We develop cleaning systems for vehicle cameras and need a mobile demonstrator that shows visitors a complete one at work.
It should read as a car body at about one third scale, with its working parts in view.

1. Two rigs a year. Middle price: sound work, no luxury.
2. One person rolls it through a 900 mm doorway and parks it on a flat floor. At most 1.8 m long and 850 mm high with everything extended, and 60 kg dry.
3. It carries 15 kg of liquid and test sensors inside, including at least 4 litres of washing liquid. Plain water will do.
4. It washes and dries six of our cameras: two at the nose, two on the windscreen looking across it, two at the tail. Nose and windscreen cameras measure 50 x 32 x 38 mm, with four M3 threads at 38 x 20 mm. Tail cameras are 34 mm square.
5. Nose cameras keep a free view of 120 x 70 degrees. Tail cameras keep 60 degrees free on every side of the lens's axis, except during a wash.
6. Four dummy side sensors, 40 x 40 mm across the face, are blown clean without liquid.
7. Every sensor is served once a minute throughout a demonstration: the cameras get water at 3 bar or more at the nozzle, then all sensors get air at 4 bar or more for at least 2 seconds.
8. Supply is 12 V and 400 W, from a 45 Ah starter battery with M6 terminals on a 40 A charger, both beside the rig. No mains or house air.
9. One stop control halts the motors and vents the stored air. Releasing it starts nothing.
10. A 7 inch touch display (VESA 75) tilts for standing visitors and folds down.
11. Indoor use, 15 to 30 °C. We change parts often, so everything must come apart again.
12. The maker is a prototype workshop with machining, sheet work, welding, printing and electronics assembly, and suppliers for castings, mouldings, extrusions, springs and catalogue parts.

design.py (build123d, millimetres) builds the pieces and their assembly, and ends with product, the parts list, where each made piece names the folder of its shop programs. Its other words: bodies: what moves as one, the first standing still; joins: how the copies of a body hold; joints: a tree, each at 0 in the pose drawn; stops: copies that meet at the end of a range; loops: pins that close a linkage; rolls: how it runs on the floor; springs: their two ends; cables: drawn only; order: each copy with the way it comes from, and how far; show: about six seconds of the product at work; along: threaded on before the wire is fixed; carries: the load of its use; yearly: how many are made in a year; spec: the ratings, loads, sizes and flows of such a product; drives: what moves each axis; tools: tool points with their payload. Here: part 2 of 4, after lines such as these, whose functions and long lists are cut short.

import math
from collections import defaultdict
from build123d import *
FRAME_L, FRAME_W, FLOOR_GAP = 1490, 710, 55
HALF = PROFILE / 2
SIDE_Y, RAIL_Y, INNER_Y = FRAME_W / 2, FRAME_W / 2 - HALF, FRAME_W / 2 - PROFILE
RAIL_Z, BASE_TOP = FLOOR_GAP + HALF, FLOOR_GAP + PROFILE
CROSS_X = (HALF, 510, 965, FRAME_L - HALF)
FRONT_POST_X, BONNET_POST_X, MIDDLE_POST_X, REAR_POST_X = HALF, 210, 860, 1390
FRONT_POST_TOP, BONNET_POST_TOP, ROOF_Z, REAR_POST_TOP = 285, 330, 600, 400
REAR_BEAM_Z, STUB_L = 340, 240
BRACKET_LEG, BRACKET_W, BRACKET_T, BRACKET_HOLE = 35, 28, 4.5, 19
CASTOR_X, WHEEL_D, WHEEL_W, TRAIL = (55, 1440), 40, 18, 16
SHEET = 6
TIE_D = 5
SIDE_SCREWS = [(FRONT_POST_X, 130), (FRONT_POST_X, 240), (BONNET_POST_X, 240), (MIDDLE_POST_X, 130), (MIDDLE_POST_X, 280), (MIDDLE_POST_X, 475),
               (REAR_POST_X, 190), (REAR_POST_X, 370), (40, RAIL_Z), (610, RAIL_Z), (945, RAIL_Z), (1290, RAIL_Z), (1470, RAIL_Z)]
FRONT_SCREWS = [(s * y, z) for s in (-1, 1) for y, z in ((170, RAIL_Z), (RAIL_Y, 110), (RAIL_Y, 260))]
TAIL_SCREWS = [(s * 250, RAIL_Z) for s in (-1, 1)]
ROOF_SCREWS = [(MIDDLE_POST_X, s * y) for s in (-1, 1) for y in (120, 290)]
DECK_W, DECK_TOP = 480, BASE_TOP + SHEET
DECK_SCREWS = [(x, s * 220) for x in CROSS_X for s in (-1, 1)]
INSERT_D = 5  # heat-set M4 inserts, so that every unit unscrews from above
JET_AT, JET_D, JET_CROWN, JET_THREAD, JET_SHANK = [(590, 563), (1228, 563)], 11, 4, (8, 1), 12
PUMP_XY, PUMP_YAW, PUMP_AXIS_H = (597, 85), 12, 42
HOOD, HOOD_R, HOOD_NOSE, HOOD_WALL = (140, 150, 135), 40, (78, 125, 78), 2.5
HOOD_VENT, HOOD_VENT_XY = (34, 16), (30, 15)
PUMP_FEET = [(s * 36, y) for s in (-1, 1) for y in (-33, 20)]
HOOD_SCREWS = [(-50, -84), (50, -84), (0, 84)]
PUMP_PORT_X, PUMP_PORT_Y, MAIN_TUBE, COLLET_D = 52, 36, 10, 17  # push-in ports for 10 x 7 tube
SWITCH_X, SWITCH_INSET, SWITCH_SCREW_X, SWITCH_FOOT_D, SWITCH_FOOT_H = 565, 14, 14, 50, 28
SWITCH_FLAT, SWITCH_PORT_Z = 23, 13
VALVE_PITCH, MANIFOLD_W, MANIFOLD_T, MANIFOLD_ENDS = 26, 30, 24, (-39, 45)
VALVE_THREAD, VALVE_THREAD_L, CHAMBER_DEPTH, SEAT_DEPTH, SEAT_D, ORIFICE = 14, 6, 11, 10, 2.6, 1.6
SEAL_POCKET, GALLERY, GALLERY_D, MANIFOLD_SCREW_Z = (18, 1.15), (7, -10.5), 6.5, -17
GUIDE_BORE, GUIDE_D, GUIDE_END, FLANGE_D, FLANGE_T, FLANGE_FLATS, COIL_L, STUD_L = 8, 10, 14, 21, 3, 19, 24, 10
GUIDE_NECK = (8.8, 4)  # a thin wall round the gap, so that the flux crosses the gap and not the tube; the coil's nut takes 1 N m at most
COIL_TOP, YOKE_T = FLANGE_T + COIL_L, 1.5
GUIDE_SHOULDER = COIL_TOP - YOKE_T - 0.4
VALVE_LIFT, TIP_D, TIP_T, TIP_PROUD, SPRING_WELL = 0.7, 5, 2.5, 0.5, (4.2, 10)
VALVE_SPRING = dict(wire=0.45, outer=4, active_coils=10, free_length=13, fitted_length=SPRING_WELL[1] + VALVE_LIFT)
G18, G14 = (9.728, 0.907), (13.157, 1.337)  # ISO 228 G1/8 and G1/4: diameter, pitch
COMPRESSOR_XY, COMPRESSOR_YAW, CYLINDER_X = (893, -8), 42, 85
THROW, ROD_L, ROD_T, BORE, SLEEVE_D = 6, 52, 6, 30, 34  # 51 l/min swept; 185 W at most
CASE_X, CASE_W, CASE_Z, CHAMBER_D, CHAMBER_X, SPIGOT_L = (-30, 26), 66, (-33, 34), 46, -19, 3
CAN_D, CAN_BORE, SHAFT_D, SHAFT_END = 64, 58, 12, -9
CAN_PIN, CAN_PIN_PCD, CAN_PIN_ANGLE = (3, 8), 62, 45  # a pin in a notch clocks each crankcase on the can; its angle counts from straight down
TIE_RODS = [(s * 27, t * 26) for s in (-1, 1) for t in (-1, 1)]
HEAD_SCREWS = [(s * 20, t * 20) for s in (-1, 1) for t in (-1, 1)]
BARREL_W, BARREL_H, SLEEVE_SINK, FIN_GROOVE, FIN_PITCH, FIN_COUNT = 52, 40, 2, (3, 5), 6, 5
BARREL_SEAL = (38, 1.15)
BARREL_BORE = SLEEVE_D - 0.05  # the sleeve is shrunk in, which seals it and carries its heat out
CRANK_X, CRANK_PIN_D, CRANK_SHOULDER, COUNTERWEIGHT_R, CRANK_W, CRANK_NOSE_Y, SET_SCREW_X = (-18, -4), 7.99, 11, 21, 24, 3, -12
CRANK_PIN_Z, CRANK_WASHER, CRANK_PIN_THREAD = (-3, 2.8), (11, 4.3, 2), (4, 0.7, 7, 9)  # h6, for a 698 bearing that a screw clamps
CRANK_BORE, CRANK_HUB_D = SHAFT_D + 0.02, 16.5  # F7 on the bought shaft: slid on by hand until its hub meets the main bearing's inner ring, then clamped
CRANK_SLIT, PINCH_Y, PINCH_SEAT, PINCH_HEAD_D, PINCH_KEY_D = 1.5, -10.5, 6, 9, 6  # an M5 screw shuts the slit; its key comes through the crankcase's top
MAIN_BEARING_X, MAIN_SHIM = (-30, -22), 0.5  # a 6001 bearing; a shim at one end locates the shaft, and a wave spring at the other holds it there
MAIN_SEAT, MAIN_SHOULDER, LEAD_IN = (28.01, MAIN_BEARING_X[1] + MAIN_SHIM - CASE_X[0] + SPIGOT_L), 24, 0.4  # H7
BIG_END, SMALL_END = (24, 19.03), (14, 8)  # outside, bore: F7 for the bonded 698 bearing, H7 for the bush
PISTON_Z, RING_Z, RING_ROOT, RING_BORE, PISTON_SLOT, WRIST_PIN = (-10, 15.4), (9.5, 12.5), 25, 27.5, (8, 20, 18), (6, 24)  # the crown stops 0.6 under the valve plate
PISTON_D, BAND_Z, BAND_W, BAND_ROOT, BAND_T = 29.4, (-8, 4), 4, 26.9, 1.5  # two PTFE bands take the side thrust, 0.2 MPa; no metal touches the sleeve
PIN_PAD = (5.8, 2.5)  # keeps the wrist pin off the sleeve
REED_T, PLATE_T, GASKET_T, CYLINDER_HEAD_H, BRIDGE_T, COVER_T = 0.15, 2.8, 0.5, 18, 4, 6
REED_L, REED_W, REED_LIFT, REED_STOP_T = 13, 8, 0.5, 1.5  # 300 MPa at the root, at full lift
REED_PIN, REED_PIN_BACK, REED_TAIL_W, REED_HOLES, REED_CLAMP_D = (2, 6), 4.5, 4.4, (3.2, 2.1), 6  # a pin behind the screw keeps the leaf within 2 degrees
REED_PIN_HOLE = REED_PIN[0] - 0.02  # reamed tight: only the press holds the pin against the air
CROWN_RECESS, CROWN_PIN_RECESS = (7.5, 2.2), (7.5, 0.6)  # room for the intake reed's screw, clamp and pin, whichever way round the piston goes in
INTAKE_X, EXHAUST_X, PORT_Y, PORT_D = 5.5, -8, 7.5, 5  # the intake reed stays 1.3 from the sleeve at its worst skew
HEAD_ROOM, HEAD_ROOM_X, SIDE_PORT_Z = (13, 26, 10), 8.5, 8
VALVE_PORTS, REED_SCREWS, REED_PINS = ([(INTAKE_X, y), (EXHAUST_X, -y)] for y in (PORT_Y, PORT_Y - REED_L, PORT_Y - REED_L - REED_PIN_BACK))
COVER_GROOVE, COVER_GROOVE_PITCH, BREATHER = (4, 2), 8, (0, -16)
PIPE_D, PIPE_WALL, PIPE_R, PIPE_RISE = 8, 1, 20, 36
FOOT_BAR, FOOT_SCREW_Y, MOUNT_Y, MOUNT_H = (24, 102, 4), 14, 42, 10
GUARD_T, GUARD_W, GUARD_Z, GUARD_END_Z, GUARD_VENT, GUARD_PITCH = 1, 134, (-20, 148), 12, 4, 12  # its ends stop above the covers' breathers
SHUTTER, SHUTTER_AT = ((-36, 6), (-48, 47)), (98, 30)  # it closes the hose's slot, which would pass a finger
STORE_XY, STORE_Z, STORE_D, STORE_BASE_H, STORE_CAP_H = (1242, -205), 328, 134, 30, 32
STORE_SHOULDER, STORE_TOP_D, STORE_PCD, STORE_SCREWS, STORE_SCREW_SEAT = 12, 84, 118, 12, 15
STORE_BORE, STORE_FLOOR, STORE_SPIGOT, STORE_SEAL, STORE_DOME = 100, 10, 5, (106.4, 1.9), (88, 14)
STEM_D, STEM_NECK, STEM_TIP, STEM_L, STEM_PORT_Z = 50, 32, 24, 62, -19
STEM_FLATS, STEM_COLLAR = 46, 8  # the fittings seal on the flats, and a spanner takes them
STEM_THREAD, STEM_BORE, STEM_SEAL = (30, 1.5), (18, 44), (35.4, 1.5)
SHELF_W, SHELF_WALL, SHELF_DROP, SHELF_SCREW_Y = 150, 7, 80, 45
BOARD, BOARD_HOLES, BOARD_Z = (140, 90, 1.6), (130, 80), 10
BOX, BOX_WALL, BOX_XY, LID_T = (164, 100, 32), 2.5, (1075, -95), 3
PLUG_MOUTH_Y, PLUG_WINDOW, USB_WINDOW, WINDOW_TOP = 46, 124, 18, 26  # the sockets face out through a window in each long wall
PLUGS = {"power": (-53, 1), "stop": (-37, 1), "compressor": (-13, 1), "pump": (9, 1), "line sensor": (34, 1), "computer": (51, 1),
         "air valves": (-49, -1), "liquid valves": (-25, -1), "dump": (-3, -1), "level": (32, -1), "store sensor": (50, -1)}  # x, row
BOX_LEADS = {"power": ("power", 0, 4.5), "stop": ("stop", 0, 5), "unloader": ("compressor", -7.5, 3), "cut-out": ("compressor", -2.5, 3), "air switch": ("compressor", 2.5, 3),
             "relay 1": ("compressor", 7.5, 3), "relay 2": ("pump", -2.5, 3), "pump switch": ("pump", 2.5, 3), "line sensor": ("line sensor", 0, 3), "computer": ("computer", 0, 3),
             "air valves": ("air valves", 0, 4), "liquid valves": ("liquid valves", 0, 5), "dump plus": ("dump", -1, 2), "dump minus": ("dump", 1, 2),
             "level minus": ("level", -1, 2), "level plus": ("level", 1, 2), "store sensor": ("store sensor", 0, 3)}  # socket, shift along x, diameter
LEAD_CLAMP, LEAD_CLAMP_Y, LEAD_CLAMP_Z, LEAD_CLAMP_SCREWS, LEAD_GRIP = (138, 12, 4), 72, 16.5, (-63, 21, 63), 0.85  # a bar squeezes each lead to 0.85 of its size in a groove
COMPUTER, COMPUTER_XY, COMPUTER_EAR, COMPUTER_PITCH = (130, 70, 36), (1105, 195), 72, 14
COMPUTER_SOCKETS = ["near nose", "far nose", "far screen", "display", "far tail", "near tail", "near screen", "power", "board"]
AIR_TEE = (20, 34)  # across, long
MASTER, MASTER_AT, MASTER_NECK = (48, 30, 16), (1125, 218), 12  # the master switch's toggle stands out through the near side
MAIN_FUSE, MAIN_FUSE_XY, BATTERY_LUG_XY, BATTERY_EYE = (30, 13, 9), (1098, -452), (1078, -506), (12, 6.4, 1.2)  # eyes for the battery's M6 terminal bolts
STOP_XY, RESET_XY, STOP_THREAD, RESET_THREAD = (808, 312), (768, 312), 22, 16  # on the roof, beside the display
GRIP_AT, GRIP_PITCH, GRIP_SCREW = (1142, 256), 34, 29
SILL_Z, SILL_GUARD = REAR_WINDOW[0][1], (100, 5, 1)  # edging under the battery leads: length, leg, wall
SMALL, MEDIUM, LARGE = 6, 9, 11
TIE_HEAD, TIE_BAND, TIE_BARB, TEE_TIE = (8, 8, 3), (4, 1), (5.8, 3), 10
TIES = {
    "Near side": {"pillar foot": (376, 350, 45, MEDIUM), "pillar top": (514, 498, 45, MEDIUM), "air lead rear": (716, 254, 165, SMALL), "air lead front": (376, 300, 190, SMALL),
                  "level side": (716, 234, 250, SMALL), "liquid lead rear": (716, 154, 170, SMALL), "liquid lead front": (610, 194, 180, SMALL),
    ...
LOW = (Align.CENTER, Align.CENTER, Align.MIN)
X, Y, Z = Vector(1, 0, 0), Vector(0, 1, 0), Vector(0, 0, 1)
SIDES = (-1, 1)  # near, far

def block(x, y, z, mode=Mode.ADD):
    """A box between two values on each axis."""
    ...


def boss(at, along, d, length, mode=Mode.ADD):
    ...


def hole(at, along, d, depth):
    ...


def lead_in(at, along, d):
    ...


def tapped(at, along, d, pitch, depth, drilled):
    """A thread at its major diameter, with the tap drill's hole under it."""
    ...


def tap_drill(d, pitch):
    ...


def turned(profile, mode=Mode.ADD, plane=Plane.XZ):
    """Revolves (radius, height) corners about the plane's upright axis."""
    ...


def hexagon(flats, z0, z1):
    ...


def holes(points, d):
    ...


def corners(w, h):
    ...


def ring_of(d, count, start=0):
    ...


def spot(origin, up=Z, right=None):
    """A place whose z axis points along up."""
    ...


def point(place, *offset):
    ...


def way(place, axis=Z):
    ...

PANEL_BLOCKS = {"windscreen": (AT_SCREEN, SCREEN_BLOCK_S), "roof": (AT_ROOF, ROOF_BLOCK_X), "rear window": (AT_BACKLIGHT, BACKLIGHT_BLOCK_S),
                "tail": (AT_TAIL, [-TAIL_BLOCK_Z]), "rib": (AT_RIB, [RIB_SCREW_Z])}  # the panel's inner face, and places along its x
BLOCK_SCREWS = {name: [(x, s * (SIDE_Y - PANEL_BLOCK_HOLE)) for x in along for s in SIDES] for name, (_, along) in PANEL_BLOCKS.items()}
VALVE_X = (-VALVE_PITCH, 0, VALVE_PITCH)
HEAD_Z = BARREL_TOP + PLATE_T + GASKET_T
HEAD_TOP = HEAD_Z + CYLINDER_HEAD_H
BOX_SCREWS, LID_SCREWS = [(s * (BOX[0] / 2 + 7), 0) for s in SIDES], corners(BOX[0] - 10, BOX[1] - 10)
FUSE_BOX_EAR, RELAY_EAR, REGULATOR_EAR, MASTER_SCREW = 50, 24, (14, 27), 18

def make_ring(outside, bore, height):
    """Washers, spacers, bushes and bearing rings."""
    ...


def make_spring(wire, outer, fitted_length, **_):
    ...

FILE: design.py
def make_strainer():
    with BuildPart() as strainer:
        turned([(0, 0), (15, 0), (16, 8), (12, 14), (COLLET_D / 2, 16), (COLLET_D / 2, 32), (MAIN_TUBE / 2, 32), (MAIN_TUBE / 2, 17), (3.5, 17), (3.5, 4), (0, 4)])
    return strainer.part


def make_pump():
    """Motor, wobble housing, valve head and damper on four rubber feet."""
    with BuildPart() as pump:
        with Locations((0, -5, 6)):
            Box(88, 76, 3, align=LOW)
        for x, y in PUMP_FEET:
            boss((x, y, 0), Z, 15, 6)
            hole((x, y, 0), Z, 4.5, 9)
        block((-18, 18), (-40, 25), (9, 20))
        boss((0, -116, PUMP_AXIS_H), Y, 56, 96)
        boss((0, -22, PUMP_AXIS_H), Y, 64, 28)
        block((-29, 29), (6, 52), (PUMP_AXIS_H - 30, PUMP_AXIS_H + 30))
        boss((0, 29, PUMP_AXIS_H + 30), Z, 44, 48)
        boss((-PUMP_PORT_X, PUMP_PORT_Y, PUMP_AXIS_H), X, COLLET_D, 2 * PUMP_PORT_X)
        for s in SIDES:
            hole((s * PUMP_PORT_X, PUMP_PORT_Y, PUMP_AXIS_H), -s * X, MAIN_TUBE, 15)
        hole((0, -108, PUMP_AXIS_H), Y, 38, 80)
        hole((0, -20, PUMP_AXIS_H), Y, 44, 24)
        hole((0, -114, PUMP_AXIS_H), Y, 8.05, 100)
        block((-30, 30), (-104, -98), (PUMP_AXIS_H - 8, PUMP_AXIS_H + 8), Mode.SUBTRACT)
    return pump.part


def make_pump_rotor():
    with BuildPart() as rotor:
        boss((0, -113.5, PUMP_AXIS_H), Y, 8, 106)
        boss((0, -107.8, PUMP_AXIS_H), Y, 16, 79.6)
        boss((0, -88, PUMP_AXIS_H), Y, 37, 52)
        boss((0, -12, PUMP_AXIS_H), (0, 1, 0.08), 36, 9)
    return rotor.part


def make_pump_hood():
    width, length, height = HOOD
    with BuildPart() as hood:
        with BuildSketch():
            for x, y in HOOD_SCREWS:
                with Locations((x * 0.85, y * 0.85)):
                    SlotCenterPoint((0, 0), (x * 0.15, y * 0.15), 16)
            holes(HOOD_SCREWS, 4.5)
        extrude(amount=3)
        for inset, mode in ((0, Mode.ADD), (HOOD_WALL, Mode.SUBTRACT)):
            with BuildPart(mode=mode) as dome:
                with BuildSketch():
                    RectangleRounded(width - 2 * inset, length - 2 * inset, HOOD_R - inset)
                extrude(amount=height - inset)
                fillet(dome.edges().group_by(Axis.Z)[-1], 22 - inset)
            with BuildPart(mode=mode) as nose:
                block((inset - HOOD_NOSE[0] / 2, HOOD_NOSE[0] / 2 - inset), (inset - HOOD_NOSE[1], 0), (0, HOOD_NOSE[2] - inset))
                fillet(nose.edges().filter_by(Axis.Y).group_by(Axis.Z)[-1], 12 - inset)
        with BuildSketch(Plane.YZ):
            with Locations((PUMP_PORT_Y, PUMP_AXIS_H / 2 - 5)):
                SlotCenterToCenter(PUMP_AXIS_H + 10, 16, rotation=90)
        extrude(amount=width, both=True, mode=Mode.SUBTRACT)
        hole((0, -25, 60), X, 14, width)
        with BuildSketch(Plane.XY.offset(height)), Locations(HOOD_VENT_XY):
            SlotOverall(*HOOD_VENT, rotation=90)
        extrude(amount=-2 * HOOD_WALL, mode=Mode.SUBTRACT)
    return hood.part


SWITCH_WAYS = (-X, X, -Y)  # to the valves, from the pump, to the bypass valve


def make_switch_foot():
    """Three G1/4 ports meet under the pressure switch's G1/8 port."""
    r = SWITCH_FOOT_D / 2
    with BuildPart() as foot:
        turned([(0, 0), (r - 2, 0), (r, 2), (r, SWITCH_FOOT_H - 1), (r - 1, SWITCH_FOOT_H), (0, SWITCH_FOOT_H)])
        block((-SWITCH_FLAT, SWITCH_FLAT), (-SWITCH_FLAT, r + 1), (-1, SWITCH_FOOT_H + 1), Mode.INTERSECT)
        for along in SWITCH_WAYS:
            tapped(along * SWITCH_FLAT + Z * SWITCH_PORT_Z, -along, *G14, 10, SWITCH_FLAT + 1)
        tapped((0, 0, SWITCH_FOOT_H), -Z, *G18, 9, SWITCH_FOOT_H - SWITCH_PORT_Z)
        for s in SIDES:
            hole((s * SWITCH_SCREW_X, SWITCH_INSET, 0), Z, 5.5, SWITCH_FOOT_H)
    return foot.part


def make_screw_in(thread, flats, d, length, bore=0):
    """Sensors, switches and fittings: a threaded stub, a hexagon and a round body."""
    stub = 4.5 if thread < 6 else 7
    with BuildPart() as unit:
        boss((0, 0, 0), -Z, thread, stub)
        hexagon(flats, 0, 4)
        turned([(0, 4), (d / 2, 4), (d / 2, length - d / 10), (0.4 * d, length), (0, length)])
        if bore:
            hole((0, 0, -stub), Z, bore, stub + length)
    return unit.part


def make_elbow():
    with BuildPart() as elbow:
        boss((0, 0, 0), -Z, 5, 4.5)
        hexagon(8, 0, 3)
        boss((0, 0, 3), Z, 9, 10)
        boss((0, 0, 8), X, 8, 14)
        hole((0, 0, -4.5), Z, 2.5, 13.5)
        hole((0, 0, 8), X, 2.5, 14)
    return elbow.part


def make_tee():
    with BuildPart() as tee:
        boss((-15, 0, 0), X, 9, 30)
        boss((0, 0, 0), Z, 8.6, 15)
        hole((-15, 0, 0), X, 4, 30)
        hole((0, 0, 0), Z, 3.8, 15)
    return tee.part


def make_in_line(d, length, bore):
    """Couplers and plugs that hang in a tube or lead, along z."""
    r, end = d / 2, length / 2
    with BuildPart() as unit:
        turned([(bore / 2, -end), (r, -end), (r, -end / 3), (r - 1.5, -end / 4), (r - 1.5, end / 4), (r, end / 3), (r, end), (bore / 2, end)])
    return unit.part


# Valve blocks: z along the plungers from the coil face, x up the stack

def make_manifold():
    low, high = MANIFOLD_ENDS
    with BuildPart() as manifold:
        block(MANIFOLD_ENDS, (-MANIFOLD_W / 2, MANIFOLD_W / 2), (-MANIFOLD_T, 0))
        for x in VALVE_X:
            tapped((x, 0, 0), -Z, VALVE_THREAD, 1, VALVE_THREAD_L + 1, CHAMBER_DEPTH)
            hole((x, 0, 0), -Z, *SEAL_POCKET)
            boss((x, 0, -CHAMBER_DEPTH), Z, SEAT_D, CHAMBER_DEPTH - SEAT_DEPTH)
            hole((x, 0, 0), -Z, ORIFICE, MANIFOLD_T)
            tapped((x, 0, -MANIFOLD_T), Z, 5, 0.8, 6, 8)
        tapped((high, *GALLERY), -X, *G18, 8, 10)
        hole((high, *GALLERY), -X, GALLERY_D, high + VALVE_PITCH + 2)
        for s in SIDES:
            tapped((s * VALVE_PITCH, -MANIFOLD_W / 2, MANIFOLD_SCREW_Z), Y, 4, 0.7, 7.5, 9.5)
            block((s * VALVE_PITCH / 2 - 1, s * VALVE_PITCH / 2 + 1), (-MANIFOLD_W / 2, 1 - MANIFOLD_W / 2), (-MANIFOLD_T, 0), Mode.SUBTRACT)
    return manifold.part


def make_guide_tube():
    thread, neck, r, shoulder = VALVE_THREAD / 2, VALVE_THREAD / 2 - 0.7, GUIDE_D / 2 - 0.025, GUIDE_SHOULDER
    choke, choke_l = GUIDE_NECK
    with BuildPart() as tube:
        turned([(GUIDE_BORE / 2, -VALVE_THREAD_L), (neck, -VALVE_THREAD_L), (thread, 0.7 - VALVE_THREAD_L), (thread, -2), (neck, -2), (neck, 0), (FLANGE_D / 2, 0), (FLANGE_D / 2, FLANGE_T),
                (r, FLANGE_T), (r, GUIDE_END - choke_l), (choke / 2, GUIDE_END - choke_l), (choke / 2, GUIDE_END), (r, GUIDE_END),
                (r, shoulder), (1.9, shoulder), (1.9, shoulder + 1.5), (2.5, shoulder + 1.5), (2.5, shoulder + STUD_L - 0.5), (2, shoulder + STUD_L), (0, shoulder + STUD_L),
                (0, GUIDE_END), (GUIDE_BORE / 2, GUIDE_END)])
        for s in SIDES:
            block((s * FLANGE_FLATS / 2, s * FLANGE_D), (-FLANGE_D, FLANGE_D), (0, FLANGE_T), Mode.SUBTRACT)
    return tube.part


PLUNGER_Z = (TIP_PROUD - SEAT_DEPTH, GUIDE_END - VALVE_LIFT)


def make_plunger():
    (low, high), r = PLUNGER_Z, GUIDE_BORE / 2 - 0.04
    with BuildPart() as plunger:
        turned([(0, low), (r - 0.4, low), (r, low + 0.4), (r, high - 0.4), (r - 0.4, high), (0, high)])
        hole((0, 0, low), Z, TIP_D + 0.05, TIP_T - TIP_PROUD)
        hole((0, 0, high), -Z, *SPRING_WELL)
        hole((-r, 0, high - SPRING_WELL[1] + 3), X, 1.5, 2 * r)  # lets the spring's well breathe
    return plunger.part


def make_plunger_tip():
    with BuildPart() as tip:
        Cylinder(TIP_D / 2, TIP_T, align=LOW)
    return tip.part


def make_valve_spring():
    return make_spring(**VALVE_SPRING)


def make_coil():
    with BuildPart() as coil:
        Box(VALVE_PITCH - 2, MANIFOLD_W - 1, COIL_L, align=LOW)
        fillet(coil.edges().filter_by(Axis.Z), 2)
        hole((0, 0, 0), Z, GUIDE_D + 0.05, COIL_L - YOKE_T)
        hole((0, 0, 0), Z, 5.3, COIL_L)
        block((-4, 4), (MANIFOLD_W / 2 - 1, MANIFOLD_W / 2 + 6), (8, 16))
    return coil.part


def make_coil_plug():
    """One keyed plug for a block's three coils."""
    with BuildPart() as plug:
        block((-VALVE_PITCH - 7, VALVE_PITCH + 7), (MANIFOLD_W / 2 - 0.5, MANIFOLD_W / 2 + 10), (5, 19))
        for x in VALVE_X:
            block((x - 3.98, x + 3.98), (0, MANIFOLD_W / 2 + 6), (8, 16), Mode.SUBTRACT)
    return plug.part


# Compressor

CAN_PIN_AT, CAN_PIN_DEPTH = (CASE_X[0], *ring_of(CAN_PIN_PCD, 1, CAN_PIN_ANGLE - 90)[0]), CAN_PIN[1] - SPIGOT_L


def make_crankcase():
    (inner, outer), (bottom, top) = CASE_X, CASE_Z
    face = inner - SPIGOT_L
    with BuildPart() as case:
        block(CASE_X, (-CASE_W / 2, CASE_W / 2), CASE_Z)
        chamfer(case.edges().filter_by(Axis.X), 2)
        boss((inner, 0, 0), -X, CAN_BORE - 0.05, SPIGOT_L)
        chamfer(case.faces().sort_by(Axis.X)[0].edges(), LEAD_IN)
        hole((face, 0, 0), X, *MAIN_SEAT)
        lead_in((face, 0, 0), X, MAIN_SEAT[0])
        hole((face, 0, 0), X, MAIN_SHOULDER, CHAMBER_X - face)
        hole((outer, 0, 0), -X, CHAMBER_D, outer - CHAMBER_X)
        hole((0, 0, top), -Z, BORE + 1, top)
        hole((0, 0, top), -Z, SLEEVE_D + 0.05, SLEEVE_SINK)
        lead_in((0, 0, top), -Z, SLEEVE_D + 0.05)
        hole((SET_SCREW_X, -PINCH_Y, top), -Z, PINCH_KEY_D, top)
        hole(CAN_PIN_AT, X, CAN_PIN[0], CAN_PIN_DEPTH)
        hole(CAN_PIN_AT, X, CAN_PIN[0] - 0.2, CAN_PIN_DEPTH + 1)
        for y, z in TIE_RODS:
            hole((inner, y, z), X, 4.5, outer - inner)
        for x, y in HEAD_SCREWS:
            tapped((x, y, top), -Z, 4, 0.7, 11, 13.5)
        for s in SIDES:
            tapped((0, s * FOOT_SCREW_Y, bottom), Z, 4, 0.7, 9, 11)
    return case.part


COVER_GROOVES = [(k - 2) * COVER_GROOVE_PITCH for k in range(5)]


def make_crank_cover():
    """It lies on z = 0, with y upward when fitted."""
    with BuildPart() as cover:
        block((-CASE_W / 2, CASE_W / 2), CASE_Z, (0, COVER_T))
        chamfer(cover.edges().filter_by(Axis.Z), 2)
        for x in COVER_GROOVES:
            block((x - COVER_GROOVE[0] / 2, x + COVER_GROOVE[0] / 2), CASE_Z, (COVER_T - COVER_GROOVE[1], COVER_T), Mode.SUBTRACT)
        for x, y in TIE_RODS:
            hole((x, y, 0), Z, 4.5, COVER_T)
        hole((*BREATHER, 0), Z, 3, COVER_T)
    return cover.part


def crank_outline():
    Circle(COUNTERWEIGHT_R)
    with Locations((0, CRANK_NOSE_Y)):
        Rectangle(CRANK_W, 2 * COUNTERWEIGHT_R, align=(Align.CENTER, Align.MAX), mode=Mode.INTERSECT)
        Circle(CRANK_W / 2)


def make_crank():
    """z along the shaft, x toward the screws, y toward the pin. The set screw clocks it on the shaft's flat; the slit parts counterweight, hub and floor up to the axis."""
    hub = MAIN_BEARING_X[1]
    with BuildPart() as crank:
        with BuildSketch(Plane.XY.offset(CRANK_X[0])):
            crank_outline()
        extrude(amount=CRANK_X[1] - CRANK_X[0])
        boss((0, 0, hub), Z, CRANK_HUB_D, CRANK_X[0] - hub)
        boss((0, THROW, CRANK_X[1]), Z, CRANK_SHOULDER, CRANK_PIN_Z[0] - CRANK_X[1])
        boss((0, THROW, CRANK_PIN_Z[0]), Z, CRANK_PIN_D, CRANK_PIN_Z[1] - CRANK_PIN_Z[0])
        chamfer(crank.faces().sort_by(Axis.Z)[-1].edges(), LEAD_IN)
        tapped((0, THROW, CRANK_PIN_Z[1]), -Z, *CRANK_PIN_THREAD)
        hole((0, 0, hub), Z, CRANK_BORE, SHAFT_END - hub + 0.5)
        hole((0, 0, hub), Z, SHAFT_D - 0.2, SHAFT_END - hub + 1)
        lead_in((0, 0, hub), Z, CRANK_BORE)
        hole((0, 0, SET_SCREW_X), X, 5, CRANK_W)
        hole((0, PINCH_Y, SET_SCREW_X), -X, 5, CRANK_W)
        hole((0, PINCH_Y, SET_SCREW_X), X, 5.5, CRANK_W)
        hole((PINCH_SEAT, PINCH_Y, SET_SCREW_X), X, PINCH_HEAD_D, CRANK_W)
        block((-CRANK_SLIT / 2, CRANK_SLIT / 2), (-COUNTERWEIGHT_R - 1, 0), (hub, CRANK_X[1]), Mode.SUBTRACT)
    return crank.part


def make_crank_washer():
    return make_ring(*CRANK_WASHER)


def make_connecting_rod():
    with BuildPart() as rod:
        with BuildSketch() as outline:
            Circle(BIG_END[0] / 2)
            with Locations((ROD_L, 0)):
                Circle(SMALL_END[0] / 2)
            Rectangle(ROD_L, 8, align=(Align.MIN, Align.CENTER))
            fillet([v for v in outline.vertices() if abs(abs(v.Y) - 4) < 0.01], 6)
            holes([(0, 0)], BIG_END[1])
            holes([(ROD_L, 0)], SMALL_END[1])
        extrude(amount=ROD_T / 2, both=True)
        for x, (_, bore) in ((0, BIG_END), (ROD_L, SMALL_END)):
            lead_in((x, 0, ROD_T / 2), -Z, bore)
    return rod.part


def make_piston():
    (low, high), r = PISTON_Z, PISTON_D / 2
    width, length, depth = PISTON_SLOT
    with BuildPart() as piston:
        turned([(0, low), (r - 0.5, low), (r, low + 0.5), (r, RING_Z[0]), (RING_ROOT / 2, RING_Z[0]), (RING_ROOT / 2, RING_Z[1]), (r, RING_Z[1]), (r, high - 0.5), (r - 0.5, high), (0, high)])
        for z in BAND_Z:
            turned([(BAND_ROOT / 2, z), (r + 1, z), (r + 1, z + BAND_W), (BAND_ROOT / 2, z + BAND_W)], Mode.SUBTRACT)
        for (x, y), recess in ((REED_SCREWS[0], CROWN_RECESS), (REED_PINS[0], CROWN_PIN_RECESS)):
            for s in SIDES:
                hole((s * x, s * y, high), -Z, *recess)
        with BuildSketch(Plane.XY.offset(low)):
            SlotOverall(length, width, rotation=90)
        extrude(amount=depth, mode=Mode.SUBTRACT)
        hole((-BORE / 2, 0, 0), X, WRIST_PIN[0], BORE)
    return piston.part


def make_pin_pad():
    with BuildPart() as pad:
        Cylinder(PIN_PAD[0] / 2, PIN_PAD[1], align=LOW)
    return pad.part


def make_sleeve():
    bore, r, length = BORE / 2, SLEEVE_D / 2, BARREL_H + SLEEVE_SINK
    with BuildPart() as sleeve:
        turned([(bore + 0.5, 0), (r - 0.3, 0), (r, 0.3), (r, length), (bore, length), (bore, 1.5)])
    return sleeve.part


FIN_GROOVES = [(k - (FIN_COUNT - 1) / 2) * FIN_PITCH for k in range(FIN_COUNT)]


def cylinder_outline():
    """The square that barrel, plate, gasket and head share."""
    RectangleRounded(BARREL_W, BARREL_W, 4)
    holes(HEAD_SCREWS, 4.5)


def make_barrel():
    with BuildPart() as barrel:
        with BuildSketch():
            cylinder_outline()
            holes([(0, 0)], BARREL_BORE)
            with PolarLocations(BARREL_W / 2, 4), Locations(*[(0, y) for y in FIN_GROOVES]):
                Rectangle(2 * FIN_GROOVE[1], FIN_GROOVE[0], mode=Mode.SUBTRACT)
        extrude(amount=BARREL_H)
        hole((0, 0, BARREL_H), -Z, *BARREL_SEAL)
        lead_in((0, 0, 0), Z, BARREL_BORE)
    return barrel.part


def leaf(length, width, thickness):
    """From its screw at the origin along y, with a tail that sits on the pin."""
    with BuildPart() as strip:
        with BuildSketch():
            if length:
                with Locations((0, length / 2)):
                    SlotCenterToCenter(length, width, rotation=90)
            else:
                Circle(width / 2)
            with Locations((0, -REED_PIN_BACK / 2)):
                SlotCenterToCenter(REED_PIN_BACK, REED_TAIL_W, rotation=90)
            for y, d in zip((0, -REED_PIN_BACK), REED_HOLES):
                holes([(0, y)], d)
        extrude(amount=thickness)
    return strip.part


def make_reed():
    return leaf(REED_L, REED_W, REED_T)


def make_reed_stop():
    return leaf(REED_L, REED_W, REED_STOP_T)


def make_reed_clamp():
    """It lies on the reed's root: it keeps the screw's turning off the intake reed, and sets the exhaust reed's lift."""
    return leaf(0, REED_CLAMP_D, REED_LIFT)


def make_valve_plate():
    """Both faces are ground: they seat the reeds, the O-ring and the gasket."""
    with BuildPart() as plate:
        with BuildSketch():
            cylinder_outline()
            holes(VALVE_PORTS, PORT_D)
            holes(REED_SCREWS, 3)
            holes(REED_PINS, REED_PIN_HOLE)
        extrude(amount=PLATE_T)
    return plate.part


def head_rooms(mode):
    with Locations(*[(s * HEAD_ROOM_X, 0) for s in SIDES]):
        RectangleRounded(*HEAD_ROOM[:2], 3.5, mode=mode)


def make_head_gasket():
    with BuildPart() as gasket:
        with BuildSketch():
            cylinder_outline()
            head_rooms(Mode.SUBTRACT)
        extrude(amount=GASKET_T)
    return gasket.part


def make_cylinder_head():
    """Intake on +x, exhaust on -x."""
    with BuildPart() as head:
        with BuildSketch():
            cylinder_outline()
        extrude(amount=CYLINDER_HEAD_H)
        with BuildSketch():
            head_rooms(Mode.ADD)
        extrude(amount=HEAD_ROOM[2], mode=Mode.SUBTRACT)
        hole((-HEAD_ROOM_X, 0, CYLINDER_HEAD_H), -Z, G18[0], CYLINDER_HEAD_H - HEAD_ROOM[2])
        for s in SIDES:
            tapped((s * HEAD_ROOM_X, s * BARREL_W / 2, SIDE_PORT_Z), -s * Y, *G18, 9, 16)
    return head.part


def make_head_bridge():
    with BuildPart() as bridge:
        with BuildSketch():
            Rectangle(2 * CYLINDER_X, 24)
            Circle(21)
            for s in SIDES:
                with Locations((s * CYLINDER_X, 0)):
                    RectangleRounded(BARREL_W, BARREL_W, 4)
                holes([(s * CYLINDER_X + x, y) for x, y in HEAD_SCREWS], 4.5)
                holes([(s * (CYLINDER_X - HEAD_ROOM_X), 0)], 22)
            holes([(0, 0)], 10.4)
        extrude(amount=BRIDGE_T)
    return bridge.part


PIPE_X = CYLINDER_X - HEAD_ROOM_X


def make_crossover_pipe():
    with BuildPart() as pipe:
        with BuildLine(Plane.XZ) as path:
            FilletPolyline((-PIPE_X, 0), (-PIPE_X, PIPE_RISE), (PIPE_X, PIPE_RISE), (PIPE_X, 0), radius=PIPE_R)
        with BuildSketch(Plane((-PIPE_X, 0, 0))):
            Circle(PIPE_D / 2)
            Circle(PIPE_D / 2 - PIPE_WALL, mode=Mode.SUBTRACT)
        sweep(path=path.line)
    return pipe.part


def make_pipe_fitting():
    with BuildPart() as fitting:
        boss((0, 0, 0), -Z, G18[0], 7)
        hexagon(14, 0, 5)
        boss((0, 0, 5), Z, 12, 2)
        hexagon(14, 7, 15)
        hole((0, 0, -7), Z, PIPE_D - 2, 12)
        hole((0, 0, 5), Z, PIPE_D, 10)
    return fitting.part


def make_thermal_cut_out():
    with BuildPart() as cut_out:
        turned([(0, -12), (5, -12), (5, 0), (16, 0), (16, 11), (13, 11), (13, 8), (0, 8)])
    return cut_out.part


def make_foot_bar():
    with BuildPart() as bar:
        with BuildSketch():
            RectangleRounded(*FOOT_BAR[:2], 6)
            holes([(0, s * y) for s in SIDES for y in (FOOT_SCREW_Y, MOUNT_Y)], 4.5)
        extrude(amount=FOOT_BAR[2])
    return bar.part


def make_rubber_mount():
    with BuildPart() as mount:
        Cylinder(7.5, MOUNT_H, align=LOW)
        boss((0, 0, -SHEET), Z, 4, SHEET + MOUNT_H + 10)
    return mount.part


# Hose, brush leads, cut-out and unloader: x, side, width, top
GUARD_SLOTS = [(PIPE_X, -1, 16, HEAD_Z + SIDE_PORT_Z + 8), (40, -1, 10, 10), (0, 1, 7, HEAD_TOP + BRIDGE_T + 12), (-PIPE_X, 1, 7, HEAD_Z + SIDE_PORT_Z + 7)]


def make_compressor_guard():
    """Folded, welded at its corners and open below. Its ends drop behind the tie rods' upper nuts; hose and leads leave by slots from its lower edge."""
    (low, high), half = GUARD_Z, GUARD_W / 2
    columns = [k * GUARD_PITCH for k in range(-9, 10)]
    closed = [x for x, *_ in GUARD_SLOTS] + [SHUTTER_AT[0]]
    side_vents = [(x, z) for x in columns if all(abs(x - at) >= GUARD_PITCH for at in closed) for z in (45, 112)]
    end_vents = [((k + 0.5) * GUARD_PITCH, 90) for k in range(-5, 5)]
    top_vents = [(x, s * 30) for x in columns for s in SIDES]
    with BuildPart() as guard:
        for wall, mode in ((GUARD_T, Mode.ADD), (0, Mode.SUBTRACT)):
            with BuildPart(mode=mode) as shell:
                block((-COVER_X - wall, COVER_X + wall), (-half - wall, half + wall), (low, high + wall))
                fillet(shell.edges().group_by(Axis.Z)[-1], 1 + wall)
        block((-COVER_X - 2, COVER_X + 2), (-CASE_W / 2 - 2, CASE_W / 2 + 2), (low - 1, GUARD_END_Z), Mode.SUBTRACT)
        for y, z in TIE_RODS:
            if z > 0:
                block((-COVER_X - 2, COVER_X + 2), (y - 2.25, y + 2.25), (GUARD_END_Z - 1, z + 2.25), Mode.SUBTRACT)
        for x, s, width, top in GUARD_SLOTS:
            block((x - width / 2, x + width / 2), (s * (half - 1), s * (half + 2)), (low - 1, top), Mode.SUBTRACT)
        hole((SHUTTER_AT[0], -half - 2, SHUTTER_AT[1]), Y, 4.5, 4)
        for plane, vents, length in ((Plane.XZ, side_vents, 50), (Plane.YZ, end_vents, 60), (Plane.XY.offset(high), top_vents, 50)):
            with BuildSketch(plane), Locations(*vents):
                SlotOverall(length, GUARD_VENT, rotation=90)
            extrude(amount=COVER_X + 2, both=True, mode=Mode.SUBTRACT)
    return guard.part


def make_hose_shutter():
    """It turns on its screw, at the origin, until it stands under the hose."""
    with BuildPart() as shutter:
        block(*SHUTTER, (0, GUARD_T))
        hole((0, 0, 0), Z, 4.5, GUARD_T)
    return shutter.part


CAN_END = CYLINDER_X + CASE_X[0]
BEARING_X = CYLINDER_X + MAIN_BEARING_X[0]


def make_magnet_can():
    """The motor's pieces lie along z."""
    with BuildPart() as can:
        turned([(CAN_BORE / 2, -CAN_END), (CAN_D / 2, -CAN_END), (CAN_D / 2, CAN_END), (CAN_BORE / 2, CAN_END), (CAN_BORE / 2, 20), (22, 20), (22, -40), (CAN_BORE / 2, -40)])
        block((-CAN_BORE / 2 + 1, CAN_BORE / 2 - 1), (-5, 5), (-40, 20), Mode.SUBTRACT)
        hole((0, 0, 40), Y, 12, CAN_D)
        for s in SIDES:
            with Locations((0, 0, s * CAN_END)), PolarLocations(CAN_PIN_PCD / 2, 1, 180 + s * CAN_PIN_ANGLE):
                Box(8, CAN_PIN[0] + 0.1, 2 * SPIGOT_L + 1, mode=Mode.SUBTRACT)
    return can.part


def make_armature():
    end, r = CYLINDER_X + SHAFT_END, SHAFT_D / 2
    with BuildPart() as armature:
        turned([(0, -end), (r - 0.5, -end), (r, 0.5 - end), (r, -BEARING_X), (r + 1.5, -BEARING_X), (r + 1.5, -49), (15, -48), (19, -38), (21.5, -38), (21.5, 18), (19, 18), (15, 28), (10, 31),
                (10, 45), (r + 1.5, 45), (r + 1.5, BEARING_X), (r, BEARING_X), (r, end - 0.5), (r - 0.5, end), (0, end)])
        with Locations((0, 0, -10)), PolarLocations(21.5, 12):
            Box(3, 2, 56, mode=Mode.SUBTRACT)
        for s in SIDES:
            block((SHAFT_D / 2 - 0.5, SHAFT_D), (-5, 5), (s * end, s * (end - 10)), Mode.SUBTRACT)
    return armature.part


def make_brush_plate():
    with BuildPart() as plate:
        turned([(12, 44), (CAN_BORE / 2, 44), (CAN_BORE / 2, 47), (12, 47)])
        block((-26, 26), (-5, 5), (34, 44))
        hole((0, 0, 33), Z, 20.06, 12)
    return plate.part


# Air store

def make_store_base():
    r, bore, (seal, seal_depth), (stem_seal, stem_depth) = STORE_D / 2, STORE_BORE / 2, STORE_SEAL, STEM_SEAL
    with BuildPart() as base:
        turned([(stem_seal / 2, 0), (r - 2, 0), (r, 2), (r, STORE_BASE_H), (seal / 2, STORE_BASE_H), (seal / 2, STORE_BASE_H - seal_depth), (bore, STORE_BASE_H - seal_depth),
                (bore, STORE_FLOOR + 3), (bore - 3, STORE_FLOOR), (STEM_THREAD[0] / 2, STORE_FLOOR), (STEM_THREAD[0] / 2, stem_depth), (stem_seal / 2, stem_depth)])
        for x, y in ring_of(STORE_PCD, STORE_SCREWS):
            tapped((x, y, STORE_BASE_H), -Z, 5, 0.8, 11.5, 14)
        for x, y in ring_of(STORE_PCD, 4, 45):
            tapped((x, y, 0), Z, 5, 0.8, 11.5, 14)
    return base.part


def make_store_cap():
    r, spigot, (dome, dome_h) = STORE_D / 2, STORE_BORE / 2 - 0.05, STORE_DOME
    with BuildPart() as cap:
        turned([(dome / 2, -STORE_SPIGOT), (spigot - 1, -STORE_SPIGOT), (spigot, 1 - STORE_SPIGOT), (spigot, 0), (r, 0), (r, STORE_SHOULDER), (r - 2, STORE_SHOULDER + 5), (STORE_TOP_D / 2, STORE_CAP_H),
                (G14[0] / 2, STORE_CAP_H), (G14[0] / 2, dome_h + 6), (dome / 2 - 12, dome_h + 6), (dome / 2, dome_h - 6)])
        for x, y in ring_of(STORE_PCD, STORE_SCREWS):
            hole((x, y, 0), Z, 5.5, STORE_CAP_H)
            hole((x, y, STORE_SCREW_SEAT), Z, 10, STORE_CAP_H)
    return cap.part


def make_store_stem():
    (thread, pitch), (bore, depth) = STEM_THREAD, STEM_BORE
    neck = thread / 2 - 1.1
    with BuildPart() as stem:
        turned([(bore / 2, STORE_FLOOR), (neck, STORE_FLOOR), (thread / 2, STORE_FLOOR - 1.1), (thread / 2, 3), (neck, 3), (neck, 0), (STEM_D / 2, 0), (STEM_D / 2, -STEM_NECK), (STEM_TIP / 2, -STEM_L),
                (G18[0] / 2, -STEM_L), (G18[0] / 2, 9 - STEM_L), (tap_drill(*G18) / 2, 9 - STEM_L), (tap_drill(*G18) / 2, -depth), (bore / 2, -depth)])
        with Locations((0, 0, -STEM_COLLAR)), PolarLocations(STEM_FLATS / 2, 4):
            Box(STEM_D, STEM_D, STEM_L, align=(Align.MIN, Align.CENTER, Align.MAX), mode=Mode.SUBTRACT)
        for x, y in ring_of(STEM_FLATS, 4):
            tapped((x, y, STEM_PORT_Z), (-x, -y, 0), *G14, 10, STEM_FLATS / 2 - 5)
    return stem.part


SHELF_BACK = REAR_POST_X - HALF - STORE_XY[0]


def make_store_bracket():
    top, front = REAR_BEAM_Z + HALF - STORE_Z, SHELF_BACK - SHELF_WALL
    with BuildPart() as bracket:
        with BuildSketch():
            Circle(SHELF_W / 2)
            Rectangle(SHELF_BACK, SHELF_W, align=(Align.MIN, Align.CENTER))
            holes([(0, 0)], STEM_D + 4)
            holes(ring_of(STORE_PCD, 4, 45), 5.5)
        extrude(amount=-SHEET)
        block((front, SHELF_BACK), (-SHELF_W / 2, SHELF_W / 2), (-SHEET - 10, top))
        for s in SIDES:
            with BuildSketch(Plane.XZ.offset(s * SHELF_W / 2)):
                Polygon((0, -SHEET), (SHELF_BACK, -SHELF_DROP), (SHELF_BACK, -SHEET), align=None)
                Polygon((42, -SHEET - 8), (front - 2, -SHELF_DROP + 17), (front - 2, -SHEET - 8), align=None, mode=Mode.SUBTRACT)
            extrude(amount=-s * SHEET)
            hole((front, s * SHELF_SCREW_Y, REAR_BEAM_Z - STORE_Z), X, 6.6, SHELF_WALL)
    return bracket.part


def make_gauge():
    with BuildPart() as gauge:
        boss((0, 0, -9), Z, G14[0], 9)
        Box(14, 14, 22, align=LOW)
        boss((-11, 0, 42), X, 50, 24)
        hole((13, 0, 42), -X, 44, 3)
    return gauge.part


def make_dump_valve():
    with BuildPart() as valve:
        turned([(1.5, -7), (G18[0] / 2, -7), (G18[0] / 2, 0), (11.5, 0), (11, 44), (8, 62), (4, 64), (4, 88), (1.5, 88)])
    return valve.part

def make_regulator():
    with BuildPart() as regulator:
        Box(40, 40, 38, align=LOW)
        fillet(regulator.edges().filter_by(Axis.Z), 4)
        turned([(0, 38), (15, 38), (13, 56), (14.5, 56), (14, 78), (12, 80), (0, 80)])
        for along in (X, -X, Y):
            hole(along * 20 + Z * 22, -along, G18[0], 9)
        for s in SIDES:
            x, y = (s * v for v in REGULATOR_EAR)
            block((x - 6, x + 6), (0, y + s * 6), (0, 3))
            hole((x, y, 0), Z, 4.5, 3)
    return regulator.part


def make_air_tee():
    """Its stub points down z, the run's port up z and the branch along x."""
    across, length = AIR_TEE
    with BuildPart() as tee:
        Box(across, across, length, align=LOW)
        boss((0, 0, 0), -Z, G18[0], 7)
        hole((0, 0, -7), Z, 5, length + 7)
        hole((0, 0, length), -Z, G18[0], 8)
        hole((across / 2, 0, length / 2), -X, G18[0], 8)
    return tee.part


# Electrics

def make_board():
    with BuildPart() as board:
        with BuildSketch():
            Rectangle(*BOARD[:2])
            holes(corners(*BOARD_HOLES), 3.2)
        extrude(amount=BOARD[2])
    return board.part


def make_control_box():
    """Before the window in each long wall stands a grooved rib, on which a bar clamps the leads."""
    length, width, height = BOX
    rib_l, rib_w, _ = LEAD_CLAMP
    with BuildPart() as box:
        with BuildSketch():
            RectangleRounded(length, width, 5)
        extrude(amount=height)
        with BuildSketch(Plane.XY.offset(BOX_WALL)):
            RectangleRounded(length - 2 * BOX_WALL, width - 2 * BOX_WALL, 2.5)
            holes(LID_SCREWS, 8)
        extrude(amount=height, mode=Mode.SUBTRACT)
        with BuildSketch():
            SlotCenterToCenter(2 * BOX_SCREWS[1][0], 16)
            Rectangle(length - 2, width, mode=Mode.SUBTRACT)
            holes(BOX_SCREWS, 4.5)
        extrude(amount=3)
        for x, y in corners(*BOARD_HOLES):
            boss((x, y, 0), Z, 7, BOARD_Z)
            hole((x, y, BOARD_Z), -Z, 2.3, BOARD_Z - 1)
        for x, y in LID_SCREWS:
            hole((x, y, height), -Z, 2.3, 12)
        for s in SIDES:
            block((-PLUG_WINDOW / 2, PLUG_WINDOW / 2), (s * (width / 2 - BOX_WALL - 1), s * width), (BOARD_Z, WINDOW_TOP), Mode.SUBTRACT)
        block((length / 2 - BOX_WALL - 1, length), (-USB_WINDOW / 2, USB_WINDOW / 2), (BOARD_Z + BOARD[2], WINDOW_TOP), Mode.SUBTRACT)
        Box(rib_l, 2 * LEAD_CLAMP_Y, BOX_WALL, align=LOW)
        for s in SIDES:
            with Locations((0, s * LEAD_CLAMP_Y)):
                Box(rib_l, rib_w, LEAD_CLAMP_Z, align=LOW)
            for x in LEAD_CLAMP_SCREWS:
                hole((x, s * LEAD_CLAMP_Y, LEAD_CLAMP_Z), -Z, 2.3, 12)
        for name, shift, d in BOX_LEADS.values():
            x, row = PLUGS[name]
            with Locations((x + shift, row * LEAD_CLAMP_Y, LEAD_CLAMP_Z)):
                Box(d + 0.4, rib_w, 2 * LEAD_GRIP * d, mode=Mode.SUBTRACT)
    return box.part


def make_lead_clamp():
    with BuildPart() as bar:
        with BuildSketch():
            RectangleRounded(*LEAD_CLAMP[:2], 2)
            holes([(x, 0) for x in LEAD_CLAMP_SCREWS], 3.4)
        extrude(amount=LEAD_CLAMP[2])
    return bar.part


def make_control_lid():
    with BuildPart() as lid:
        with BuildSketch():
            RectangleRounded(*BOX[:2], 5)
            holes(LID_SCREWS, 3.4)
        extrude(amount=LID_T)
    return lid.part


COMPUTER_PORTS = {name: spot(((k - (len(COMPUTER_SOCKETS) - 1) / 2) * COMPUTER_PITCH, COMPUTER[1] / 2, 14), Y, X) for k, name in enumerate(COMPUTER_SOCKETS)}


def make_computer():
    """A finned case with a row of keyed sockets toward the far side."""
    length, width, height = COMPUTER
    with BuildPart() as computer:
        Box(*COMPUTER, align=LOW)
        fillet(computer.edges().filter_by(Axis.Z), 3)
        with Locations((0, 0, height)), GridLocations(8, 0, 15, 1):
            Box(5, width, 20, mode=Mode.SUBTRACT)
        block((-COMPUTER_EAR - 6, COMPUTER_EAR + 6), (-10, 10), (0, 3))
        for s in SIDES:
            hole((s * COMPUTER_EAR, 0, 0), Z, 4.5, 3)
        for port in COMPUTER_PORTS.values():
            boss(port.position, Y, 9, 8)
    return computer.part


def make_grommet(d):
    """For a hole of diameter d in the skin."""
    with BuildPart() as grommet:
        turned([(d / 2 - 1.5, -1.5), (d / 2 + 1.2, -1.5), (d / 2 + 1.2, 0), (d / 2, 0), (d / 2, SHEET), (d / 2 + 1.2, SHEET), (d / 2 + 1.2, SHEET + 1.5), (d / 2 - 1.5, SHEET + 1.5)])
    return grommet.part


def make_cord_grip():
    """Presses the two 4 mm supply leads against the side."""
    with BuildPart() as grip:
        with BuildSketch():
            SlotCenterToCenter(2 * GRIP_SCREW, 12)
        extrude(amount=10)
        for s in SIDES:
            block((s * GRIP_PITCH / 2 - 2.2, s * GRIP_PITCH / 2 + 2.2), (-6, 6), (0, 3.4), Mode.SUBTRACT)
            hole((s * GRIP_SCREW, 0, 0), Z, 2.3, 8.5)
    return grip.part


def make_fuse_box():
    with BuildPart() as fuses:
        Box(84, 62, 30, align=LOW)
        fillet(fuses.edges().filter_by(Axis.Z), 5)
        block((-FUSE_BOX_EAR - 7, FUSE_BOX_EAR + 7), (-8, 8), (0, 3))
        with Locations((0, 0, 30)), GridLocations(16, 0, 4, 1):
            Box(5, 19, 7, align=LOW)
        for s in SIDES:
            hole((s * FUSE_BOX_EAR, 0, 0), Z, 4.5, 3)
    return fuses.part


def make_relay():
    with BuildPart() as relay:
        Box(30, 30, 44, align=LOW)
        fillet(relay.edges().filter_by(Axis.Z), 2)
        block((0, RELAY_EAR + 7), (-8, 8), (0, 3))
        hole((RELAY_EAR, 0, 0), Z, 4.5, 3)
    return relay.part


def make_sill_guard():
    """Its origin lies on the middle of the sheet's edge, x along it."""
    length, leg, wall = SILL_GUARD
    with BuildPart() as guard:
        block((-length / 2, length / 2), (-SHEET / 2 - wall, SHEET / 2 + wall), (-leg, wall))
        fillet(guard.edges().filter_by(Axis.X).group_by(Axis.Z)[-1], wall)
        block((-length / 2, length / 2), (-SHEET / 2, SHEET / 2), (-leg, 0), Mode.SUBTRACT)
    return guard.part


def loop_height(loop):
    return TIE_HEAD[2] + (TIE_BAND[1] + loop) / 2


def make_tie(loop):
    """Its head stands on the panel at z = 0, and its split barb catches behind; the leads run along x."""
    (width, band), (barb, tip), stem = TIE_BAND, TIE_BARB, TIE_D / 2 - 0.15
    with BuildPart() as tie:
        turned([(0, 0), (stem, 0), (stem, -SHEET), (barb / 2, -SHEET), (stem - 0.7, -SHEET - tip), (0, -SHEET - tip)])
        block((-0.8, 0.8), (-barb, barb), (-SHEET - tip, 0), Mode.SUBTRACT)
        Box(*TIE_HEAD, align=LOW)
        boss((-width / 2, 0, loop_height(loop)), X, loop + 2 * band, width)
        hole((-width / 2, 0, loop_height(loop)), X, loop, width)
    return tie.part


def battery_eye(reach):
    """A tongue along x from the origin to an eye."""
    outside, bore, thickness = BATTERY_EYE
    block((0, reach), (-bore / 2 - 1, bore / 2 + 1), (0, thickness))
    boss((reach, 0, 0), Z, outside, thickness)
    hole((reach, 0, 0), Z, bore, thickness)


def make_main_fuse():
    """The red lead is crimped in at x = 0, and the eye bolts straight onto the battery's plus terminal."""
    with BuildPart() as holder:
        Box(*MAIN_FUSE, align=(Align.MIN, Align.CENTER, Align.MIN))
        fillet(holder.edges().filter_by(Axis.X), 2)
        battery_eye(MAIN_FUSE[0] + 8)
    return holder.part


def make_battery_lug():
    with BuildPart() as lug:
        block((0, 9), (-3, 3), (0, 5))
        fillet(lug.edges().filter_by(Axis.X).group_by(Axis.Z)[-1], 2)
        battery_eye(16)
    return lug.part


def make_master_switch():
    with BuildPart() as switch:
        Box(*MASTER, align=LOW)
        fillet(switch.edges().filter_by(Axis.Z), 2)
        boss((0, 0, 0), -Z, MASTER_NECK, SHEET + 2)
        boss((0, 0, -SHEET), (0, 1, -4), 4, 16)
        for s in SIDES:
            hole((s * MASTER_SCREW, 0, 0), Z, 4, 9)
    return switch.part


def make_stop_button():
    with BuildPart() as button:
        turned([(0, -42), (10, -42), (10, -16), (11, -16), (11, 0), (14.5, 0), (14.5, 6), (9, 8), (9, 14), (16, 14), (16, 19), (10, 23), (0, 24)])
    return button.part


def make_reset_button():
    r = RESET_THREAD / 2
    with BuildPart() as button:
        turned([(0, -30), (r - 1, -30), (r - 1, -14), (r, -14), (r, 0), (r + 1.5, 0), (r + 1.5, 2), (r - 2, 2), (r - 2, 4), (0, 4)])
    return button.part


# Standard parts

def make_cap_screw(d, length):
    """ISO 4762"""
    head, key = {3: (5.5, 2.5), 4: (7, 3), 5: (8.5, 4), 6: (10, 5)}[d]
    with BuildPart() as screw:
        turned([(0, -length), (d / 2, -length), (d / 2, 0), (head / 2, 0), (head / 2, 0.9 * d), (0.45 * head, d), (0, d)])
        with BuildSketch(Plane.XY.offset(d)):
            RegularPolygon(key / 2, 6, major_radius=False)
        extrude(amount=-0.55 * d, mode=Mode.SUBTRACT)
    return screw.part


def make_button_screw(d, length):
    """ISO 7380"""
    head, key, height = 1.9 * d, {3: 2, 4: 2.5, 5: 3}[d], 0.55 * d
    with BuildPart() as screw:
        turned([(0, -length), (d / 2, -length), (d / 2, 0), (head / 2, 0), (head / 2, 0.15 * height), (0.42 * head, 0.55 * height), (0.23 * head, height), (0, height)])
        with BuildSketch(Plane.XY.offset(height)):
            RegularPolygon(key / 2, 6, major_radius=False)
        extrude(amount=-0.6 * height, mode=Mode.SUBTRACT)
    return screw.part


def make_tapping_screw(length):
    with BuildPart() as screw:
        turned([(0, -length), (0.3, -length), (1.45, 2.3 - length), (1.45, 0), (2.75, 0), (2.75, 1.4), (1.8, 2.4), (0, 2.4)])
        with Locations((0, 0, 2.4)):
            Box(3, 0.7, 2.4, mode=Mode.SUBTRACT)
            Box(0.7, 3, 2.4, mode=Mode.SUBTRACT)
    return screw.part


def make_nut(d, flats, height):
    with BuildPart() as nut:
        hexagon(flats, 0, height)
        hole((0, 0, 0), Z, d, height)
    return nut.part


def make_lock_nut(d, flats, metal, height):
    """ISO 10511"""
    with BuildPart() as nut:
        hexagon(flats, 0, metal)
        boss((0, 0, metal), Z, flats - 0.5, height - metal)
        hole((0, 0, 0), Z, d, height)
    return nut.part


def make_insert():
    with BuildPart() as insert:
        boss((0, 0, 0), -Z, INSERT_D, SHEET)
        hole((0, 0, 0), -Z, 4, SHEET)
    return insert.part


def make_rod(d, z0, z1):
    """Tie rods, pins and set screws."""
    with BuildPart() as rod:
        boss((0, 0, z0), Z, d, z1 - z0)
        chamfer(rod.edges().filter_by(GeomType.CIRCLE), d / 10)
    return rod.part


def make_o_ring(bore, cord):
    with BuildPart() as ring:
        Torus((bore + cord) / 2, cord / 2)
    return ring.part


# Where each copy stands, in the order in which it is fitted

PLACES, BODIES, JOINS, ORDER = defaultdict(list), defaultdict(list), [], []


def numbers(vector):
    return [round(v, 4) + 0.0 for v in vector]


def copy_of(name, place, body="frame"):
    PLACES[name].append(place)
    BODIES[body].append(copy := f"{name}-{len(PLACES[name])}")
    return copy


def step(steps, copies, come_from, travel, **how):
    steps.append({"put": copies, "from": numbers(come_from), "travel": travel, **how})


def fit(steps, name, places, travel=30, come_from=None, body="frame"):
    """Places copies that come along their own z axis, or from the way given; those that come the same way share a step."""
    copies, ways = [copy_of(name, place, body) for place in places], defaultdict(list)
    for copy, place in zip(copies, places):
        ways[tuple(numbers(come_from or way(place)))].append(copy)
    for direction, alike in ways.items():
        step(steps, alike, direction, travel)
    return copies


def group(steps, name):
    """Starts a unit that is built on the bench."""
    steps.append({"group": name, "steps": (own := [])})
    return own


def join(first, second, kind):
    JOINS.extend([a, b, kind] for a, b in zip(first, second))


def lift(place, z):
    return place * Pos(0, 0, z)


def under(place, z=0):
    return place * Pos(0, 0, z) * Rot(180, 0, 0)


# Frame: each bracket as its corner and the directions of its two legs
BASE_BRACKETS = [(Vector(x + t * HALF, s * INNER_Y, RAIL_Z), t * X, -s * Y) for x, t in zip(CROSS_X, (1, -1, -1, -1)) for s in SIDES]
POST_BRACKETS = [(Vector(x + t * HALF, s * RAIL_Y, BASE_TOP), t * X, Z) for x, t in ((BONNET_POST_X, 1), (MIDDLE_POST_X, -1), (REAR_POST_X, -1)) for s in SIDES]
POST_BRACKETS += [(Vector(FRONT_POST_X, s * INNER_Y, BASE_TOP), -s * Y, Z) for s in SIDES]
BEAM_BRACKETS = [(Vector(x, s * INNER_Y, z - HALF), -s * Y, -Z) for x, z in ((REAR_POST_X, REAR_BEAM_Z), (MIDDLE_POST_X, ROOF_Z - HALF)) for s in SIDES]
BRACKETS = BASE_BRACKETS + POST_BRACKETS + BEAM_BRACKETS
BRACKET_SEATS = [spot(corner + leg * BRACKET_HOLE, other, leg) for corner, a, b in BRACKETS for leg, other in ((a, b), (b, a))]
SIDE_SEATS = {s: [spot((x, s * SIDE_Y, z), s * Y, X if z == RAIL_Z else Z) for x, z in SIDE_SCREWS] for s in SIDES}
FRONT_SEATS = [spot((0, y, z), -X, Y if z == RAIL_Z else Z) for y, z in FRONT_SCREWS]
TAIL_SEATS = [spot((FRAME_L, y, z), X, Y) for y, z in TAIL_SCREWS]
ROOF_SEATS = [spot((x, y, ROOF_Z), Z, Y) for x, y in ROOF_SCREWS]
DECK_SEATS = [spot((x, y, BASE_TOP), Z, Y) for x, y in DECK_SCREWS]
SWITCH_SEATS = [spot((SWITCH_X + s * SWITCH_SCREW_X, RAIL_Y, BASE_TOP), Z, X) for s in SIDES]
STORE_SEATS = [spot((REAR_POST_X - HALF, STORE_XY[1] + s * SHELF_SCREW_Y, REAR_BEAM_Z), -X, Y) for s in SIDES]
CASTORS = [Pos(x, s * RAIL_Y, 0) for x in CASTOR_X for s in SIDES]
SLOT_NUTS = {"Slot nut M6": BRACKET_SEATS + STORE_SEATS, "Slot nut M8": [spot(point(at, 0, 0, FLOOR_GAP), -Z, X) for at in CASTORS],
             "Slot nut M5": SIDE_SEATS[-1] + SIDE_SEATS[1] + FRONT_SEATS + TAIL_SEATS + ROOF_SEATS + DECK_SEATS + SWITCH_SEATS}


def member(name, start, along, length, come_from):
    """A profile, with its nuts slid in on the bench."""
    place, label = spot(start, along, Y if abs(along.X) else X), f"{name} {len(PLACES[name]) + 1}"
    bench = group(ORDER, label)
    fit(bench, name, [place])
    on_it = lambda p: max(abs(p.X), abs(p.Y)) < HALF + 0.1 and 0 < p.Z < length
    step(bench, [copy_of(nut, at) for nut, seats in SLOT_NUTS.items() for at in seats if on_it((place.inverse() * at).position)], along, length + 20)
    step(ORDER, ["@" + label], come_from, 60)


def brackets(which):
    for corner, a, b in which:
        fit(ORDER, "Corner bracket", [spot(corner, b, a)], 20, (a + b).normalized())
        for leg, other in ((a, b), (b, a)):
            fit(ORDER, "Screw M6x12", [spot(corner + leg * BRACKET_HOLE + other * BRACKET_T, other)], 45)


def panel_screws(seats, steps=ORDER, screw="Screw M5x14"):
    fit(steps, "Nylon washer", [lift(at, SHEET) for at in seats], 10)
    fit(steps, screw, [lift(at, SHEET + 1) for at in seats], 20)


def block_screws(name):
    panel_screws([PANEL_BLOCKS[name][0] * Pos(x, y, 0) for x, y in BLOCK_SCREWS[name]], screw="Block screw")


def small_screws(steps, name, seats, travel):
    fit(steps, "Washer M3", seats, 10)
    fit(steps, name, [lift(at, 0.5) for at in seats], travel)


def jets_on(steps, name, seats):
    fit(steps, name, seats, 20)
    fit(steps, "Nut M8", [under(at, -SHEET) for at in seats], 10)
    fit(steps, "Outlet fitting", [under(at, -JET_SHANK) for at in seats], 10)


# Each panel's inner face as its origin, its two axes and the way inward
TIE_FACES = {"Near side": (-SIDE_Y * Y, X, Z, Y), "Far side": (SIDE_Y * Y, X, Z, -Y), "Deck": (DECK_TOP * Z, X, Y, Z), "Roof": (ROOF_Z * Z, X, Y, -Z),
             "Front panel": (Vector(), Y, Z, X), "Tail panel": (FRAME_L * X, Y, Z, -X)}
TIE_NAMES = {SMALL: "Small tie", MEDIUM: "Medium tie", LARGE: "Large tie"}
AT_TIES, LOOPS = {}, {}
for panel, (origin, first, second, inward) in TIE_FACES.items():
    for name, (u, v, heading, loop) in TIES[panel].items():
        AT_TIES[name] = spot(origin + first * u + second * v, inward, first.rotate(Axis((0, 0, 0), first.cross(second)), heading))
        LOOPS[name] = lift(AT_TIES[name], loop_height(loop))
TEES = {name: LOOPS[name] * Pos(-TEE_TIE, 0, 0) for name in ("air split", "nose air", "nose liquid", "screen air", "screen liquid", "jets", "near jets", "far jets", "pop-ups", "tail air")}
TIED = {**{name: ("Tee", at) for name, at in TEES.items()},
        **{name: (piece, LOOPS[name] * Rot(0, 90, 0)) for name, piece in (("coupler", "Coupler"), ("valve plug", "Lead plug"), ("level plug", "Lead plug"))}}
